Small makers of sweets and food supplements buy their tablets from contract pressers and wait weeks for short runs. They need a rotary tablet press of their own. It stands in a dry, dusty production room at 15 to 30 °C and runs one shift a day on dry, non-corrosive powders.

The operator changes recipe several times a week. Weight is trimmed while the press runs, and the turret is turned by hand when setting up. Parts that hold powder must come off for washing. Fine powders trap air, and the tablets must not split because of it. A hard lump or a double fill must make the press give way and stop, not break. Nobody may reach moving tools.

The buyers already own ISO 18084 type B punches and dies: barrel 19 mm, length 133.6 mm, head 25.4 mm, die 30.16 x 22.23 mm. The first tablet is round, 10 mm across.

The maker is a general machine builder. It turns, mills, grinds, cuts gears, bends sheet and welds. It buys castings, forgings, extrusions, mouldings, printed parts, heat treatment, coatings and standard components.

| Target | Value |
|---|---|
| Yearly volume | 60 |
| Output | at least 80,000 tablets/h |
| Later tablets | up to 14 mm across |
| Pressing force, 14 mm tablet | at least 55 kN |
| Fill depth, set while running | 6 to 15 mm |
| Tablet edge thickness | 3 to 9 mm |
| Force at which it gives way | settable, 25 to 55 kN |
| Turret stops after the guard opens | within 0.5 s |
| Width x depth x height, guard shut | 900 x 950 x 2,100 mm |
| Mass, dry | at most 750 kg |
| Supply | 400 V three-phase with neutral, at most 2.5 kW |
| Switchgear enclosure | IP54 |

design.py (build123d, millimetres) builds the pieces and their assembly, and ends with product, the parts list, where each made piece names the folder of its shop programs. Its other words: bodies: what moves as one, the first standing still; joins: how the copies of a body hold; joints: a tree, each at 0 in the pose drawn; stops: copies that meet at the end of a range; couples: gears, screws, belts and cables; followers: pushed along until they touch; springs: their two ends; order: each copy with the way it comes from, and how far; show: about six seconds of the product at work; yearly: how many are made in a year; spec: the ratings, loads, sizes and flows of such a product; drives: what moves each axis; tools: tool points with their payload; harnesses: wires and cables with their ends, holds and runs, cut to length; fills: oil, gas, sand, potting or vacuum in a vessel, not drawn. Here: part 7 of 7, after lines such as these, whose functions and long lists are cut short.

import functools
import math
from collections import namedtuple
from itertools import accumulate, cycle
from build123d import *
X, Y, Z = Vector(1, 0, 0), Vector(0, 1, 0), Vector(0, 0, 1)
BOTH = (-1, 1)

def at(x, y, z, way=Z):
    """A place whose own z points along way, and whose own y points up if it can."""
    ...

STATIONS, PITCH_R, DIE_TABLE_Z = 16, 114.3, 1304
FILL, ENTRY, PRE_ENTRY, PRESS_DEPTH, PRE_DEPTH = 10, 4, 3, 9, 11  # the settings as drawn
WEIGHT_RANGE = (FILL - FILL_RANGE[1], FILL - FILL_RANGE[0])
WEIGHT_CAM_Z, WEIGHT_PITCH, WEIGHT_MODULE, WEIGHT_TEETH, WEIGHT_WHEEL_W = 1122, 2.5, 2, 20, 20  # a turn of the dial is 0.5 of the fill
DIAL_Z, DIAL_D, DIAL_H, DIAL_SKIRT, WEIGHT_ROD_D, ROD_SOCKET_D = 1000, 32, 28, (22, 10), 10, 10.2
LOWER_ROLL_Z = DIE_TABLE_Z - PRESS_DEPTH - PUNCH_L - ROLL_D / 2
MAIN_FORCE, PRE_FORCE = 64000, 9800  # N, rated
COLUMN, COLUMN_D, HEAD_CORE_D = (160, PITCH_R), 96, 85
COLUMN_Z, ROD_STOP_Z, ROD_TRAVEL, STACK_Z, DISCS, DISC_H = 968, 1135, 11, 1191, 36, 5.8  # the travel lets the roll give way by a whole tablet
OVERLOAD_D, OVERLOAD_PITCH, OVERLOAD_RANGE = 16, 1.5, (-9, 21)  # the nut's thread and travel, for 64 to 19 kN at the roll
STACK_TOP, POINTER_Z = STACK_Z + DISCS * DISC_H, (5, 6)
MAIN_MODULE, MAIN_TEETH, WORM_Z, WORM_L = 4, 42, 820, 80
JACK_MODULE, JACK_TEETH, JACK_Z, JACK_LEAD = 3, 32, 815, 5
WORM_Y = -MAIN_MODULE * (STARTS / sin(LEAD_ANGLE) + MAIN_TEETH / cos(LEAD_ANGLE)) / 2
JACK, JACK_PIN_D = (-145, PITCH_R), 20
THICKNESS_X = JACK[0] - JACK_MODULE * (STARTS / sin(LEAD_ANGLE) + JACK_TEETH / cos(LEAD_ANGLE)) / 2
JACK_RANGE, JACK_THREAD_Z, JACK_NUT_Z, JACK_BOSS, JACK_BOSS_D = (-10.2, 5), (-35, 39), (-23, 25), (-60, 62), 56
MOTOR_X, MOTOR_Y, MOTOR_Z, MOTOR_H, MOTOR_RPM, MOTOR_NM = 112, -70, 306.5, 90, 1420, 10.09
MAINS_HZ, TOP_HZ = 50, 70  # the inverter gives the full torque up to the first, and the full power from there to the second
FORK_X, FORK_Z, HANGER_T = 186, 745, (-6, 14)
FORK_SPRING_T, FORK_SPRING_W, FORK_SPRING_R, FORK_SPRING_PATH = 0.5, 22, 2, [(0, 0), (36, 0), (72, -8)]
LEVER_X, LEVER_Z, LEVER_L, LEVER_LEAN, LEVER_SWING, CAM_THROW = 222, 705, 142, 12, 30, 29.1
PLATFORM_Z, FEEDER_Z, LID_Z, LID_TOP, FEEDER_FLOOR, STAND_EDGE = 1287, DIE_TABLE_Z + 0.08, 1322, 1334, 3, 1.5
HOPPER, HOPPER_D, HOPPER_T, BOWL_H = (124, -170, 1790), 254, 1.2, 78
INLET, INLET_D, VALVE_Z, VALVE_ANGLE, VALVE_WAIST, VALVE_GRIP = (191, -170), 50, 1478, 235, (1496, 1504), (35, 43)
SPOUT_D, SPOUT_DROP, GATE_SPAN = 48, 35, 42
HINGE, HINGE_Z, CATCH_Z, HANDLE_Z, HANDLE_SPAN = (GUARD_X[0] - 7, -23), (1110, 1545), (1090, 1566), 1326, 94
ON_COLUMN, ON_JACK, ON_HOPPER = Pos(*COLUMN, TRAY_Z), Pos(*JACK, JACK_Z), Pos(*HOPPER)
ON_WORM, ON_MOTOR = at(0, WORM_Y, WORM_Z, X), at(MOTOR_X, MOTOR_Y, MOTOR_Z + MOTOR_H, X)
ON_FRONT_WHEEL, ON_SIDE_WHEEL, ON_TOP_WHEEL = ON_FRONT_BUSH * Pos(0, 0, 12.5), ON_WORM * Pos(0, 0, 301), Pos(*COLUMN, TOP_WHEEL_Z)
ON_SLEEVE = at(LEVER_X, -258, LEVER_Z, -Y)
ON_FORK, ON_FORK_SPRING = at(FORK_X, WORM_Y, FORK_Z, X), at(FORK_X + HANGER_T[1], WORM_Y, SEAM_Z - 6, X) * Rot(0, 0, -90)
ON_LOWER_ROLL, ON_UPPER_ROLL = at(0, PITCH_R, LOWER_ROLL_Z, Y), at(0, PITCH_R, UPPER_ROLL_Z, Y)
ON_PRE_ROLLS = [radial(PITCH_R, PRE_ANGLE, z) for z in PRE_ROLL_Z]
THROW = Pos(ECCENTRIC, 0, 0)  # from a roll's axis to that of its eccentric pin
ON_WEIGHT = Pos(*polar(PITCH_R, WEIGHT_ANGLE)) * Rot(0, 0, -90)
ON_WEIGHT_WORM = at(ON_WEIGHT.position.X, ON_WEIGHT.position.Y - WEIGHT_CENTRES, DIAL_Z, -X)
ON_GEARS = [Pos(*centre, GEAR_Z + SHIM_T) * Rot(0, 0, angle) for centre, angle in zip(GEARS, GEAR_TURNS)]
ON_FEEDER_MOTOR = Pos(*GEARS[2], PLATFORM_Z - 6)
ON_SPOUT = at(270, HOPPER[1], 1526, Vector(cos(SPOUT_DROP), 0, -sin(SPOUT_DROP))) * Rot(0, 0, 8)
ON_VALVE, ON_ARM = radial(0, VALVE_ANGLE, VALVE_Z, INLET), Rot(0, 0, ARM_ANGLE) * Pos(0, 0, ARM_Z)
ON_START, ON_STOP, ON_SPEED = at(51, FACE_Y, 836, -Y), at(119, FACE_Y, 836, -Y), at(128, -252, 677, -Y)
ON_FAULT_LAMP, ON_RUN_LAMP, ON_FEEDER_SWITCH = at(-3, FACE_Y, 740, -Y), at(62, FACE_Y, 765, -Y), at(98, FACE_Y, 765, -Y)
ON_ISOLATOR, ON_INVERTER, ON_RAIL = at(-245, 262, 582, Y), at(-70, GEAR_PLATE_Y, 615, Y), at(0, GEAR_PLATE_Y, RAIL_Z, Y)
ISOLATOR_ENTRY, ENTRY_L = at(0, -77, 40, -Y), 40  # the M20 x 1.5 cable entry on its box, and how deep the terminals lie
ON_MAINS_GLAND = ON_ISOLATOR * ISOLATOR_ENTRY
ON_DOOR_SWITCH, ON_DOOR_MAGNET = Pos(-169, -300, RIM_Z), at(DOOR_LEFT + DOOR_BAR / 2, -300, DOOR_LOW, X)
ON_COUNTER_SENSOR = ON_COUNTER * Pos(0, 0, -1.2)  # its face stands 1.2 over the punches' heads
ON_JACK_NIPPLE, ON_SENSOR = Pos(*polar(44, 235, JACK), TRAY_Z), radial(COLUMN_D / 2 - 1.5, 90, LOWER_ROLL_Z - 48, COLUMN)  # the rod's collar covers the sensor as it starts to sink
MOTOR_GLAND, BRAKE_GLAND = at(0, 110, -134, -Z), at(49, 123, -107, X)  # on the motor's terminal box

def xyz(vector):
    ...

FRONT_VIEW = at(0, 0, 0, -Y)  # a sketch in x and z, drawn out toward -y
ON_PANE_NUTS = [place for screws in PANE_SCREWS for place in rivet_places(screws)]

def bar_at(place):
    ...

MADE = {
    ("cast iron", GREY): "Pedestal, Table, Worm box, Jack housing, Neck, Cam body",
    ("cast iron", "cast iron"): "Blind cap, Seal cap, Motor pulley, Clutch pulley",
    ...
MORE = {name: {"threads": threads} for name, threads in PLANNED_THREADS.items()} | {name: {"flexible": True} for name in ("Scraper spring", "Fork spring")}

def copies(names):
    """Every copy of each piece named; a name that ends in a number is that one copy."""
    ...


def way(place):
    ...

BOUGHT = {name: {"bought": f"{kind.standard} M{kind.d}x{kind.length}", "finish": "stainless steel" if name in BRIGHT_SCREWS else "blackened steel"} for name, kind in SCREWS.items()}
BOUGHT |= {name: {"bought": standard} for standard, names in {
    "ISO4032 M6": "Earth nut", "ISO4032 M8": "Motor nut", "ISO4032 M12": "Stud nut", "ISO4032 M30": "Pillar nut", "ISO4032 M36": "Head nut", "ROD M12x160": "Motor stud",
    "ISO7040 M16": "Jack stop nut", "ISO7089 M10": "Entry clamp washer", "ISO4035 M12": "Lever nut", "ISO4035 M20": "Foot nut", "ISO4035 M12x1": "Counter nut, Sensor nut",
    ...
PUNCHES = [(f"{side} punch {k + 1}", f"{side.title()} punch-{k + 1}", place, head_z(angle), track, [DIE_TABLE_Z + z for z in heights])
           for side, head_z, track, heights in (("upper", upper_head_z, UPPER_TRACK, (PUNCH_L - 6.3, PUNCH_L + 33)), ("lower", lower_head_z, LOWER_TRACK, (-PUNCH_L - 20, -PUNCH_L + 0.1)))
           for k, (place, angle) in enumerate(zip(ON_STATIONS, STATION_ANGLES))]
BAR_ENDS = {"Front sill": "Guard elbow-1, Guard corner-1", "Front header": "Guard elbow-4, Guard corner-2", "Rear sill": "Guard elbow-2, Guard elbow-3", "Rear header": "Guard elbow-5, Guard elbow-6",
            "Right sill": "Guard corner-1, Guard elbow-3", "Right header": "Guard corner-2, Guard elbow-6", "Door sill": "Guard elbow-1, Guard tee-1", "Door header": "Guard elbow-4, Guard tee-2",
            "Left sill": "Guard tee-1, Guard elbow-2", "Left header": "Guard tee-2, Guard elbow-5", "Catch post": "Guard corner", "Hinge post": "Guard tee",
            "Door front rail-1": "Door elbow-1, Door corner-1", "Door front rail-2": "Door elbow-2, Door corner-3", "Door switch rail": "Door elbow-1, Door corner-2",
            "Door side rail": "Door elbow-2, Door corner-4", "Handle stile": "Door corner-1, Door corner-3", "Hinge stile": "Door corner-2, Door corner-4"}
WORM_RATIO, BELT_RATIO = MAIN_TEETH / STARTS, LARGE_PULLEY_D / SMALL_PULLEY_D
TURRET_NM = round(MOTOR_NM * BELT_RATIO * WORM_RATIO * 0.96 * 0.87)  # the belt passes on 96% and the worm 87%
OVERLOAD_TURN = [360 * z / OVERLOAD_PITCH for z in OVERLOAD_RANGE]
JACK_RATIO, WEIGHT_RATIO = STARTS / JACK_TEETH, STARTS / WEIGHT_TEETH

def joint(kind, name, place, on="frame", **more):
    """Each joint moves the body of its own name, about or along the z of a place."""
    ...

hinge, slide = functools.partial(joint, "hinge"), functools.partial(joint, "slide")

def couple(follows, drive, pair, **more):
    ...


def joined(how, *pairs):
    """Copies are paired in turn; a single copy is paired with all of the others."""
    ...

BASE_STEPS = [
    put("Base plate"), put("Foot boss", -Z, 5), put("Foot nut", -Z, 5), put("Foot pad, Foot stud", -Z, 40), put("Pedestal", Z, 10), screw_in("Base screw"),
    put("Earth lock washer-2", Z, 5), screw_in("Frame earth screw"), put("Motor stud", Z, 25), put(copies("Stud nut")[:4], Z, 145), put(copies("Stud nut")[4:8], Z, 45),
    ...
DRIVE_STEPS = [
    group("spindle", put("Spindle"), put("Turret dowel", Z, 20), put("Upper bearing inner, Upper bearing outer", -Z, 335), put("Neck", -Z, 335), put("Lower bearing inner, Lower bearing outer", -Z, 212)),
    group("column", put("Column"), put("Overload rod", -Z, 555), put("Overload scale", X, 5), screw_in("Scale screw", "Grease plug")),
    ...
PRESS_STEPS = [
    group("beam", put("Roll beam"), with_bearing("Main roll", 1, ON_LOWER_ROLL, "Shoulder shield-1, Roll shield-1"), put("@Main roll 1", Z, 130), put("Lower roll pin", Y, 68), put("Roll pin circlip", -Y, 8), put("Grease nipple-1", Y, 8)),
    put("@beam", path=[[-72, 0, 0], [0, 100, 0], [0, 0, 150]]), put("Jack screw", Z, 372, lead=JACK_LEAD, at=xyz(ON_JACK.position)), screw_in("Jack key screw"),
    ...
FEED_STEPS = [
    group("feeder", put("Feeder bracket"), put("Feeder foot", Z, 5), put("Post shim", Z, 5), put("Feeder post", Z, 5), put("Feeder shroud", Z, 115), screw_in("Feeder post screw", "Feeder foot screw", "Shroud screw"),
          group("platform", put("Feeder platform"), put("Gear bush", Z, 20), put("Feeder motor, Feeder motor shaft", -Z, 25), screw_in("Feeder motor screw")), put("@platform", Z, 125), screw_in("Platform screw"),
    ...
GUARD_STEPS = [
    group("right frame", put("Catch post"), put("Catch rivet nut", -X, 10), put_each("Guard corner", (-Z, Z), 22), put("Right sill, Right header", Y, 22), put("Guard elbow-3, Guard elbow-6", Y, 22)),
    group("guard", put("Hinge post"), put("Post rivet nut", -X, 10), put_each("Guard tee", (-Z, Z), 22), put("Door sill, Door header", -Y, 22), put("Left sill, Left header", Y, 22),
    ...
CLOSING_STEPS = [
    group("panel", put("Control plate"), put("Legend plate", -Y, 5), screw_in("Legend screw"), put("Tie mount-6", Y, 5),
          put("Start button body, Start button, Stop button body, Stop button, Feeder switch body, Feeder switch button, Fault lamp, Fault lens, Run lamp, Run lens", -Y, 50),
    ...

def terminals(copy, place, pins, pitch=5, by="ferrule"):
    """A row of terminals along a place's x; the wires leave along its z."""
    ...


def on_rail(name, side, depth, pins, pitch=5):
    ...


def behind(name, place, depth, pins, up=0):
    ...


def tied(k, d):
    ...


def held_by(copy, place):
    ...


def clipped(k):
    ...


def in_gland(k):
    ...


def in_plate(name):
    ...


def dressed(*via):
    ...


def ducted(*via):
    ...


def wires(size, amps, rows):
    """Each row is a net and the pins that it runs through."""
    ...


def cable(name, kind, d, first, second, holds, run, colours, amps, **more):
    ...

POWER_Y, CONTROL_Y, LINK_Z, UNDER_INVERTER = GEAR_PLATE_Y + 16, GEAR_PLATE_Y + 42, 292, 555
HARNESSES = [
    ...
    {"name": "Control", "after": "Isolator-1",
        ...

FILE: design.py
     "runs": [dressed("inverter", 120, [-30, CONTROL_Y, 526], "c1"), dressed("c1", 63, [-30, CONTROL_Y, 468], "coil"), dressed("c1", 56, [-10, CONTROL_Y, 486], [-10, CONTROL_Y, 469], "supply"),
              ducted("c1", 60, "c2"), dressed("c2", 51, [30, CONTROL_Y, 468], "relay"), dressed("c2", 56, [30, CONTROL_Y + 12, 468], "inputs"), ducted("c2", 40, "c3"), dressed("c3", 80, [70, 105, 468], "block"),
              dressed("c3", 96, [110, CONTROL_Y, 490], [110, CONTROL_Y, 468], "feeder"), dressed("c3", 188, [90, CONTROL_Y, 500], [90, CONTROL_Y, 610], "plate"),
              {"via": ["plate", 330, [65, -170, 610], "wall"], "cover": "grey spiral"},
              {"via": ["wall", 110, [100, -195, 700], "speed"], "cover": "twisted"}, dressed("wall", 51, "f1"), dressed("f1", 74, "fault"), dressed("f1", 53, "run"), dressed("f1", 61, "switch"),
              dressed("f1", 82, "f2"), dressed("f2", 45, "start"), dressed("f2", 65, "stop")],
     "wires": wires("0.75 mm2 red", 3.4, "+24V supply.P block.P1, +24V relay.A1 block.P2 inputs.33, SAFE inputs.34 coil.13") + wires("0.75 mm2 red", 1.9, "ON coil.14 feeder.P, FEED feeder.A switch.13")
     + wires("0.75 mm2 white", 3.4, "0V supply.M block.M1") + wires("0.75 mm2 white", 1.9, "0V coil.23 block.M2 feeder.M, RETURN feeder.B switch.23")
     + wires("0.5 mm2 white", 0.3, "0V block.M3 relay.A2 coil.A2, 0V block.M3 run.X2 fault.X2")
     + wires("0.5 mm2 red", 0.2, "+24V block.P3 inverter.RA, FAULT inverter.RB fault.X1, RUNNING inverter.RC coil.A1, ON coil.14 run.X1")
     + wires("0.5 mm2 violet", 0.05, "S11 inputs.S11 stop.11, S12 inputs.S12 stop.12, S21 inputs.S21 stop.21, S22 inputs.S22 stop.22, COM relay.13 inverter.COM relay.23, "
             "STO1 relay.14 inverter.STO1, STO2 inverter.STO2 relay.24 start.13, START start.14 inverter.RUN, "
             "REF inverter.10V speed.1, SPEED inverter.AI speed.2, AGND feeder.GND inverter.GND speed.3, RATE inverter.AO feeder.IN")},
    cable("Mains supply", "5x1.5 cable", 8.8, terminals("Isolator-1", ON_MAINS_GLAND * Pos(0, 0, -ENTRY_L), "L1 L2 L3 N PE", 3.6),
          {"by": "open", "at": xyz(ON_MAINS_GLAND.position + (0, 85, -85)), "out": xyz(-Y)}, {"gland": held_by("Mains cable gland-1", ON_MAINS_GLAND * Pos(0, 0, 18))},
          [53, "gland", 125], "brown black grey blue green-yellow", 5),
    cable("Motor", "4x1.5 screened cable", 8.5, terminals("Inverter-1", at(-98, 195, UNDER_INVERTER, -Z), "U V W PE", 8),
          terminals("Motor-1", ON_MOTOR * MOTOR_GLAND * Pos(0, 0, 16), "U V W PE", 2, "lead"), {"plate": in_plate("Motor")},
          [230, [-112, 180, 470], "plate", 200, [-120, -35, 495]], "brown black grey green-yellow", 3.5),
    cable("Brake", "2x0.75 cable", 5.4, on_rail("Run relay", 1, 72, "P M"), terminals("Motor-1", ON_MOTOR * BRAKE_GLAND * Pos(0, 0, 12), "P M", 2, "lead"), {"plate": in_plate("Brake")},
          [200, [-10, 148, 505], [5, 120, 533], "plate", 63], "red black", 1.1),
    cable("Door", "4x0.25 cable", 5, terminals("Door switch-1", ON_DOOR_SWITCH * at(0, 25, 20, Y), "11 12 21 22", 1.5, "lead"), on_rail("Safety relay", 1, 88, "11 12 21 22"),
          {"gland": in_gland(2), "wall": tied(2, 5), "plate": in_plate("Door")}, [145, [-135, -215, 1035], "gland", 320, [-108, -205, 890], "wall", 340, [-50, -160, 615], "plate", 255, [30, 152, 570]],
          "brown white blue black", 0.05),
    cable("Feeder", "2x0.75 cable", 5.4, terminals("Feeder motor-1", ON_FEEDER_MOTOR * at(0, 0, -117, -Z), "P M", 2.5, "lead"), behind("Feeder switch body", ON_FEEDER_SWITCH, 34, "P M", 4),
          {"ledge": clipped(6), "gland": in_gland(3), "wall": tied(5, 5.4), "panel": tied(6, 5.4)},
          [40, "ledge", 150, "gland", 110, [40, -205, 915], "wall", 105, "panel", 190, [30, -205, 775], [85, -175, 775]], "red black", 1.9),
    cable("Counter", "3x0.34 white cable", 5, terminals("Punch counter-1", ON_COUNTER_SENSOR * Pos(0, 0, 15), "P OUT M", 1.6, "lead"), terminals("Inverter-1", ON_INVERTER * at(-52.5, 30, 110, -X), "P OUT M"),
          {"crown": clipped(5), "head": clipped(4), "upper": clipped(1), "middle": clipped(2), "lower": clipped(3), "gland": in_gland(1), "tie": tied(3, 5), "plate": in_plate("Counter")},
          [149, [95, -10, 1585], "crown", 83, "head", 325, [150, 215, 1585], [228, 184, 1530], "upper", 140, "middle", 139, "lower", 148, "gland",
           390, [218, 154, 880], [150, 50, 750], "tie", 155, [125, 12, 590], "plate", 280, [115, 165, 600]], "brown black blue", 0.05),
    cable("Overload", "3x0.34 cable", 5, terminals("Overload sensor-1", ON_SENSOR * Pos(0, 0, 55), "P OUT M", 1.6, "lead"), terminals("Inverter-1", ON_INVERTER * at(-52.5, 45, 75, -X), "P OUT M"),
          {"gland": in_gland(4), "tie": tied(4, 5), "plate": in_plate("Overload")},
          [210, [165, 255, 1045], [188, 240, 1078], [196, 210, 1045], "gland",
           440, [190, 190, 860], [130, 80, 760], [80, 50, 722], "tie", 155, [55, 12, 590], "plate", 215, [58, 125, 600], [40, 145, 655]], "brown black blue", 0.05)]

product = {
    "name": "Rotary tablet press, 16 stations",
    "yearly": 60,
    "pieces": {name: {"folder": name.lower().replace(" ", "_").replace("-", "_"), "material": material, "finish": finish, **MORE.get(name, {})}
               for (material, finish), names in MADE.items() for name in names.split(", ")} | BOUGHT,
    "bodies": {"frame": copies("Pedestal")} | {name: copies(names) for name, names in {
        "turret": "Turret, Turret dowel, Turret screw, Die, Die lock screw, Punch seal, Upper punch seal, Punch retainer, Retainer band, Spindle, Spindle spacer, Spindle nut, Tab washer, Worm wheel, Wheel key, "
                  "Lower bearing inner, Upper bearing inner, Die table, Upper guide, Guide dowel, Guide screw, Oiling ring",
        "worm": "Worm shaft, Worm bearing cone, Pulley bearing inner, Pulley spacer, Pulley circlip, Feather key, Spring collar, Collar pin, Clutch spring, Handwheel shaft, Steady bearing inner, Side handwheel, "
                "Steady spacer, Direction plate, Hub washer-1, Hub screw-1",
        "clutch pulley": "Clutch pulley, Pulley bearing outer",
        "motor": "Motor shaft, Motor pulley, Pulley set screw",
        "clutch cone": "Clutch cone, Clutch lining",
        "clutch fork": "Clutch fork, Fork pin",
        "clutch lever": "Lever shaft, Clutch cam, Cam pin, Lever hub, Clutch lever, Lever nut, Lever grip, Hub washer-3, Hub screw-3",
        "thickness wheel": "Thickness shaft, Front handwheel, Thickness dial, Hub washer-2, Hub screw-2",
        "jack wheel": "Jack wheel, Thrust bearing washer-1",
        "jack screw": "Jack screw, Jack stop nut",
        "roll beam": "Roll beam, Jack pin, Lower roll pin, Roll pin circlip, Grease nipple-1, Main roll bearing inner-1, Roll shield-1, Shoulder shield-1",
        "lower roll": "Main roll-1, Main roll bearing outer-1",
        "punch entry": "Upper roll pin, Grease nipple-2, Main roll bearing inner-2, Roll shield-2, Shoulder shield-2",
        "upper roll": "Main roll-2, Main roll bearing outer-2",
        "lower pre eccentric": "Pre roll pin-1, Pre roll circlip-1, Grease nipple-3, Pre roll bearing inner-1, Pre roll washer-1, Pre roll washer-2",
        "upper pre eccentric": "Pre roll pin-2, Pre roll circlip-2, Grease nipple-4, Pre roll bearing inner-2, Pre roll washer-3, Pre roll washer-4",
        "lower pre roll": "Pre roll-1, Pre roll bearing outer-1",
        "upper pre roll": "Pre roll-2, Pre roll bearing outer-2",
        "overload": "Overload rod",
        "overload wheel": "Overload adjuster, Overload nut, Overload pin, Top handwheel, Handwheel knob, Thrust bearing washer-2, Hub washer-4, Hub screw-4",
        "spring plate": "Spring plate, Thrust bearing seat-2",
        "weight dial": "Weight worm, Weight O-ring, Weight rod, Weight dial, Weight rod screw",
        "weight wheel": "Weight wheel",
        "weight cam": "Weight cam, Weight stem, Weight pointer",
        "feeder": "Feeder motor shaft, Motor gear",
        "idler": "Idler gear",
        "filling paddle": "Paddle gear-1, Paddle shaft-1, Paddle-1",
        "metering paddle": "Paddle gear-2, Paddle shaft-2, Paddle-2",
        "hopper valve": "Valve spindle, Valve disc, Valve screw",
        "drain gate": "Drain gate",
        "door": "Door front rail, Door switch rail, Door side rail, Handle stile, Hinge stile, Door elbow, Door corner, Door front pane, Door side pane, Hinge door leaf, Door hinge screw, "
                "Bow handle, Handle screw, Strike plate, Strike screw, Door magnet, Door magnet screw, Stile rivet nut, Magnet rivet nut, Strike rivet nut",
        "start": "Start button", "stop": "Stop button", "speed": "Speed knob", "feeder switch": "Feeder switch button", "isolator": "Isolator handle",
        **{name: copy for name, copy, *_ in PUNCHES}}.items()},
    "joins": [
        *joined("weld", ("Foot boss", "Base plate"), ("Hopper cone, Hopper lug", "Hopper bowl"), ("Hopper cone, Drain flange", "Drain spout"), ("Hopper cone, Drain spout", "Hopper spigot"), ("Chute side", "Chute floor"), ("Chute side, Chute hanger", "Dust box"),
                ("Chute side", "Chute hanger"), ("Hood end", "Switchgear hood"), ("Shroud lug-1, Shroud lug-2", "Turret shroud-1"), ("Shroud lug-3, Shroud lug-4", "Turret shroud-2")),
        *joined("rests", ("Oiling ring", "Upper guide")),
        *joined("glue", ("Clutch lining", "Clutch cone"), ("Hopper window", "Hopper cone"), ("Chute shield", "Right pane"), ("Direction plate", "Side handwheel"),
                ("Tie mount-1, Tie mount-2, Tie mount-5", "Pedestal"), ("Tie mount-3, Tie mount-4, Hood gasket", "Gear plate"), ("Tie mount-6", "Control plate")),
        *joined("crimp", ("Pane rivet nut", ", ".join(map(bar_at, ON_PANE_NUTS)))),
        *joined("crimp", ("Post rivet nut", "Hinge post"), ("Stile rivet nut", "Hinge stile"), ("Catch rivet nut", "Catch post"), ("Magnet rivet nut", "Door switch rail"),
                ("Strike rivet nut", "Handle stile"), ("Bracket rivet nut", "Front sill")),
        *joined("press", *[(connectors, bar) for bar, connectors in BAR_ENDS.items()]),
        *joined("press", ("Main roll bearing outer", "Main roll"), ("Pre roll bearing outer", "Pre roll"), ("Paddle seal", "Feeder body"), ("Upper punch seal", "Upper guide"),
                ("Housing dowel", "Worm box, Jack housing"), ("Neck dowel", "Neck"), ("Overload pin", "Overload adjuster"), ("Gear bush", "Feeder platform"), ("Jack guide", "Table"), ("Thickness dial", "Front handwheel"),
                ("Jack pin", "Roll beam"), ("Fork pivot", "Fork hanger"), ("Fork pin", "Clutch fork"),
                ("Lever stop pin", "Lever sleeve"), ("Cam pin", "Clutch cam"), ("Collar pin", "Spring collar"), ("Turret dowel", "Spindle"), ("Weight stem", "Weight cam"), ("Weight pointer", "Weight stem"), ("Inlet tube", "Feeder lid"),
                ("Guide dowel", "Die table"), ("Table dowel", "Pedestal"), ("Shaft seal", "Seal cap"), ("Punch seal", "Turret"), ("Upper bearing inner", "Spindle"), ("Thrust bearing seat-2", "Spring plate")),
    ],

    "joints": [
        hinge("turret", at(0, 0, DIE_TABLE_Z, -Z)),
        hinge("worm", ON_WORM), hinge("clutch pulley", ON_WORM, "worm", holds_by=copies("Clutch lining, Clutch pulley")), hinge("motor", ON_MOTOR),
        hinge("clutch lever", ON_SLEEVE, range=[0, LEVER_SWING]),  # it lies on its stop when engaged, and the cam holds it past dead centre when not
        hinge("clutch fork", at(FORK_X, WORM_Y, FORK_Z, Y), range=[0, 4.8]),
        slide("clutch cone", ON_WORM, "worm", range=[0, 3]),
        hinge("thickness wheel", at(THICKNESS_X, PITCH_R, JACK_Z, Y), range=[-360 * z / JACK_LEAD / JACK_RATIO for z in JACK_RANGE[::-1]],
              holds_by=copies("Thickness lock screw, Thickness shaft")),
        hinge("jack wheel", ON_JACK), slide("jack screw", ON_JACK, range=JACK_RANGE),
        hinge("roll beam", at(*JACK, LOWER_ROLL_Z, Y), "jack screw", range=[-2, 3.1]),
        hinge("lower roll", ON_LOWER_ROLL, "roll beam"),
        hinge("punch entry", ON_UPPER_ROLL * THROW, range=[-42, 42], holds_by=copies("Entry clamp screw-1, Upper roll pin")),
        hinge("upper roll", ON_UPPER_ROLL, "punch entry"),
        *[hinge(f"{side} pre eccentric", ON_PRE_ROLLS[k] * THROW, holds_by=copies(f"Eccentric set screw-{k + 1}, Pre roll pin-{k + 1}")) for k, side in enumerate(("lower", "upper"))],
        *[hinge(f"{side} pre roll", place, f"{side} pre eccentric") for side, place in zip(("lower", "upper"), ON_PRE_ROLLS)],
        slide("overload", at(*COLUMN, ROD_STOP_Z, -Z), range=[0, ROD_TRAVEL], holds_by="load"),
        joint("screw", "overload wheel", ON_TOP_WHEEL, "overload", pitch=OVERLOAD_PITCH, range=OVERLOAD_TURN),
        slide("spring plate", Pos(*COLUMN, STACK_TOP), "overload", range=OVERLOAD_RANGE),
        hinge("weight dial", at(*ON_WEIGHT_WORM.position, X), range=[360 * z / WEIGHT_PITCH / WEIGHT_RATIO for z in WEIGHT_RANGE], holds_by=copies("Weight O-ring, Weight bracket")),
        hinge("weight wheel", ON_WEIGHT * at(0, 0, DIAL_Z, -Z)),
        slide("weight cam", ON_WEIGHT * Pos(0, 0, WEIGHT_CAM_Z), range=WEIGHT_RANGE),
        *[hinge(name, place) for name, place in zip(("filling paddle", "idler", "feeder", "metering paddle"), ON_GEARS)],
        hinge("hopper valve", ON_VALVE, holds_by=copies("Valve O-ring, Valve spindle")),
        hinge("drain gate", ON_SPOUT * Pos(-GATE_SPAN, 0), range=[0, 95], holds_by=copies("Gate knob, Drain gate")),
        hinge("door", at(*HINGE, HINGE_Z[0], -Z), range=[0, 177], holds_by=copies("Magnetic catch-1, Strike plate-1")),
        *[slide(name, place, range=[-3, 0]) for name, place in (("start", ON_START), ("stop", ON_STOP), ("feeder switch", ON_FEEDER_SWITCH))],
        hinge("speed", ON_SPEED, range=[-135, 135]), hinge("isolator", ON_ISOLATOR, range=[-90, 0]),
        *[slide(name, place * Pos(0, 0, z), "turret", range=[min(low - z, 0), max(high - z, 0)]) for name, _, place, z, _, (low, high) in PUNCHES],
    ],
    "couples": [
        couple("worm", "turret", "Worm shaft, Worm wheel", ratio=WORM_RATIO),
        couple("motor", "worm", "Motor pulley, Clutch pulley", belt="V-belt-1"),
        couple("jack wheel", "thickness wheel", "Jack wheel, Thickness shaft", ratio=JACK_RATIO),
        couple("jack screw", "jack wheel", "Jack screw, Jack wheel", ratio=-JACK_LEAD / 360),
        couple("weight wheel", "weight dial", "Weight wheel, Weight worm", ratio=WEIGHT_RATIO),
        couple("weight cam", "weight wheel", "Weight stem, Weight wheel", ratio=WEIGHT_PITCH / 360),
        couple("idler", "feeder", "Idler gear, Motor gear", ratio=-1),
        couple("filling paddle", "idler", "Paddle gear-1, Idler gear", ratio=-1),
        couple("metering paddle", "feeder", "Paddle gear-2, Motor gear", ratio=-1),
    ],
    "followers": [
        {"joint": "clutch fork", "between": copies("Clutch fork, Clutch cam"), "toward": -1},
        {"joint": "clutch cone", "between": copies("Clutch cone, Fork pin, Clutch pulley"), "toward": -1},
        {"joint": "roll beam", "between": copies("Roll beam, Overload rod"), "toward": 1},
        {"joint": "spring plate", "between": copies("Thrust bearing seat-2, Thrust bearing washer-2"), "toward": 1},
        *[{"joint": name, "between": [copy, *track], "toward": -1} for name, copy, _, _, track, _ in PUNCHES],
    ],
    "springs": [
        {"copy": "Clutch spring-1", "from": ["clutch cone", [198, WORM_Y, WORM_Z]], "to": ["worm", [230, WORM_Y, WORM_Z]]},
        {"copy": "Fork spring-1", "from": ["frame", xyz(ON_FORK_SPRING.position)], "to": ["clutch fork", xyz((ON_FORK_SPRING * FRONT_VIEW * Pos(*FORK_SPRING_PATH[-1])).position)]},
        {"copy": "Disc spring stack-1", "from": ["frame", [*COLUMN, STACK_Z]], "to": ["spring plate", [*COLUMN, STACK_TOP]]},
    ],
    "stops": [
        *[{"joint": "clutch lever", "at": angle, "between": copies("Lever hub, Lever stop pin")} for angle in (0, LEVER_SWING)],
        {"joint": "overload wheel", "at": OVERLOAD_TURN[1], "between": copies("Overload adjuster, Column cap")},
        {"joint": "overload wheel", "at": OVERLOAD_TURN[0], "between": copies("Overload nut, Overload rod")},
        {"joint": "overload", "at": 0, "between": copies("Overload rod, Column")},
        {"joint": "overload", "at": ROD_TRAVEL, "between": copies("Overload rod, Table")},
        *[{"joint": "jack screw", "at": z, "between": copies(f"{name}, Jack housing")} for z, name in zip(JACK_RANGE, ("Jack screw", "Jack stop nut"))],
        *[{"joint": "weight cam", "at": z, "between": copies(f"{name}, Weight bracket")} for z, name in zip(WEIGHT_RANGE, ("Weight cam", "Weight pointer"))],
        {"joint": "door", "at": 0, "between": copies("Strike plate-1, Magnetic catch-1")},
    ],
    "drives": [
        {"joint": "turret", "by": copies("Motor, Motor shaft"), "rated": round(TURRET_NM * MAINS_HZ / TOP_HZ), "peak": 190,  # both at the top speed
         "speed": round(6 * MOTOR_RPM * TOP_HZ / MAINS_HZ / BELT_RATIO / WORM_RATIO), "brake": True},
        {"joint": "feeder", "by": copies("Feeder motor, Feeder motor shaft"), "rated": 5, "peak": 10, "speed": 360, "brake": False},
    ],
    "tools": [{"on": "Lower punch-1", "at": [0, PITCH_R, DIE_TABLE_Z - PRESS_DEPTH], "payload_kg": 0.003}, {"on": "Hopper cone-1", "at": list(HOPPER), "payload_kg": 6}],
    "order": sum(BASE_STEPS + DRIVE_STEPS + PRESS_STEPS + FEED_STEPS + GUARD_STEPS + CLOSING_STEPS, []),
    "show": [{"move": {"door": 100, "clutch lever": LEVER_SWING}, "seconds": 0.8}, {"move": {"thickness wheel": 720, "weight dial": -720, "overload wheel": -180}, "seconds": 1},
             {"move": {"door": 0, "start": -3}, "seconds": 0.8}, {"move": {"clutch lever": 0, "start": 0}, "seconds": 0.4}, {"move": {"turret": 360, "feeder": 360}, "seconds": 3.5, "steady": True}],
    "harnesses": HARNESSES,
    "fills": [{"in": "Worm box-1", "of": "mineral oil", "litres": 1.2}],
    "spec": {
        "grams": 620000,  # an estimate, without oil
        "size": [750, 830, 1870], "volts": 400, "watts": 1900,
        "mates": [["Motor plate-1", "IEC 90L base"], ["Motor pulley-1", "keyed hub 24"], ["Worm box-1", "G1/2"], ["Worm box-1", "G1/4"], ["Foot boss-1", "M20"],
                  *[["Legend plate-1", "22 hole", xyz(place.position), way(place)] for place in (ON_START, ON_STOP)]],
        "loads": [*[{"on": f"{name} roll-{k}", "newtons": force, "way": [0, 0, s]} for name, force in (("Main", MAIN_FORCE), ("Pre", PRE_FORCE)) for k, s in zip((1, 2), BOTH)],
                  {"joint": "turret", "newton_metres": TURRET_NM}],
        "flows": [{"of": "powder", "bar": 0, "in": list(HOPPER), "out": [*INLET, LID_Z - 5], "open": {"hopper valve": 0}, "shut": {"hopper valve": 90}, "bore": 15}],
        "work": [{"drive": "clutch lever", "by": "hand", "out": "clutch cone", "travel": 2, "newtons": 500}],
    },
}
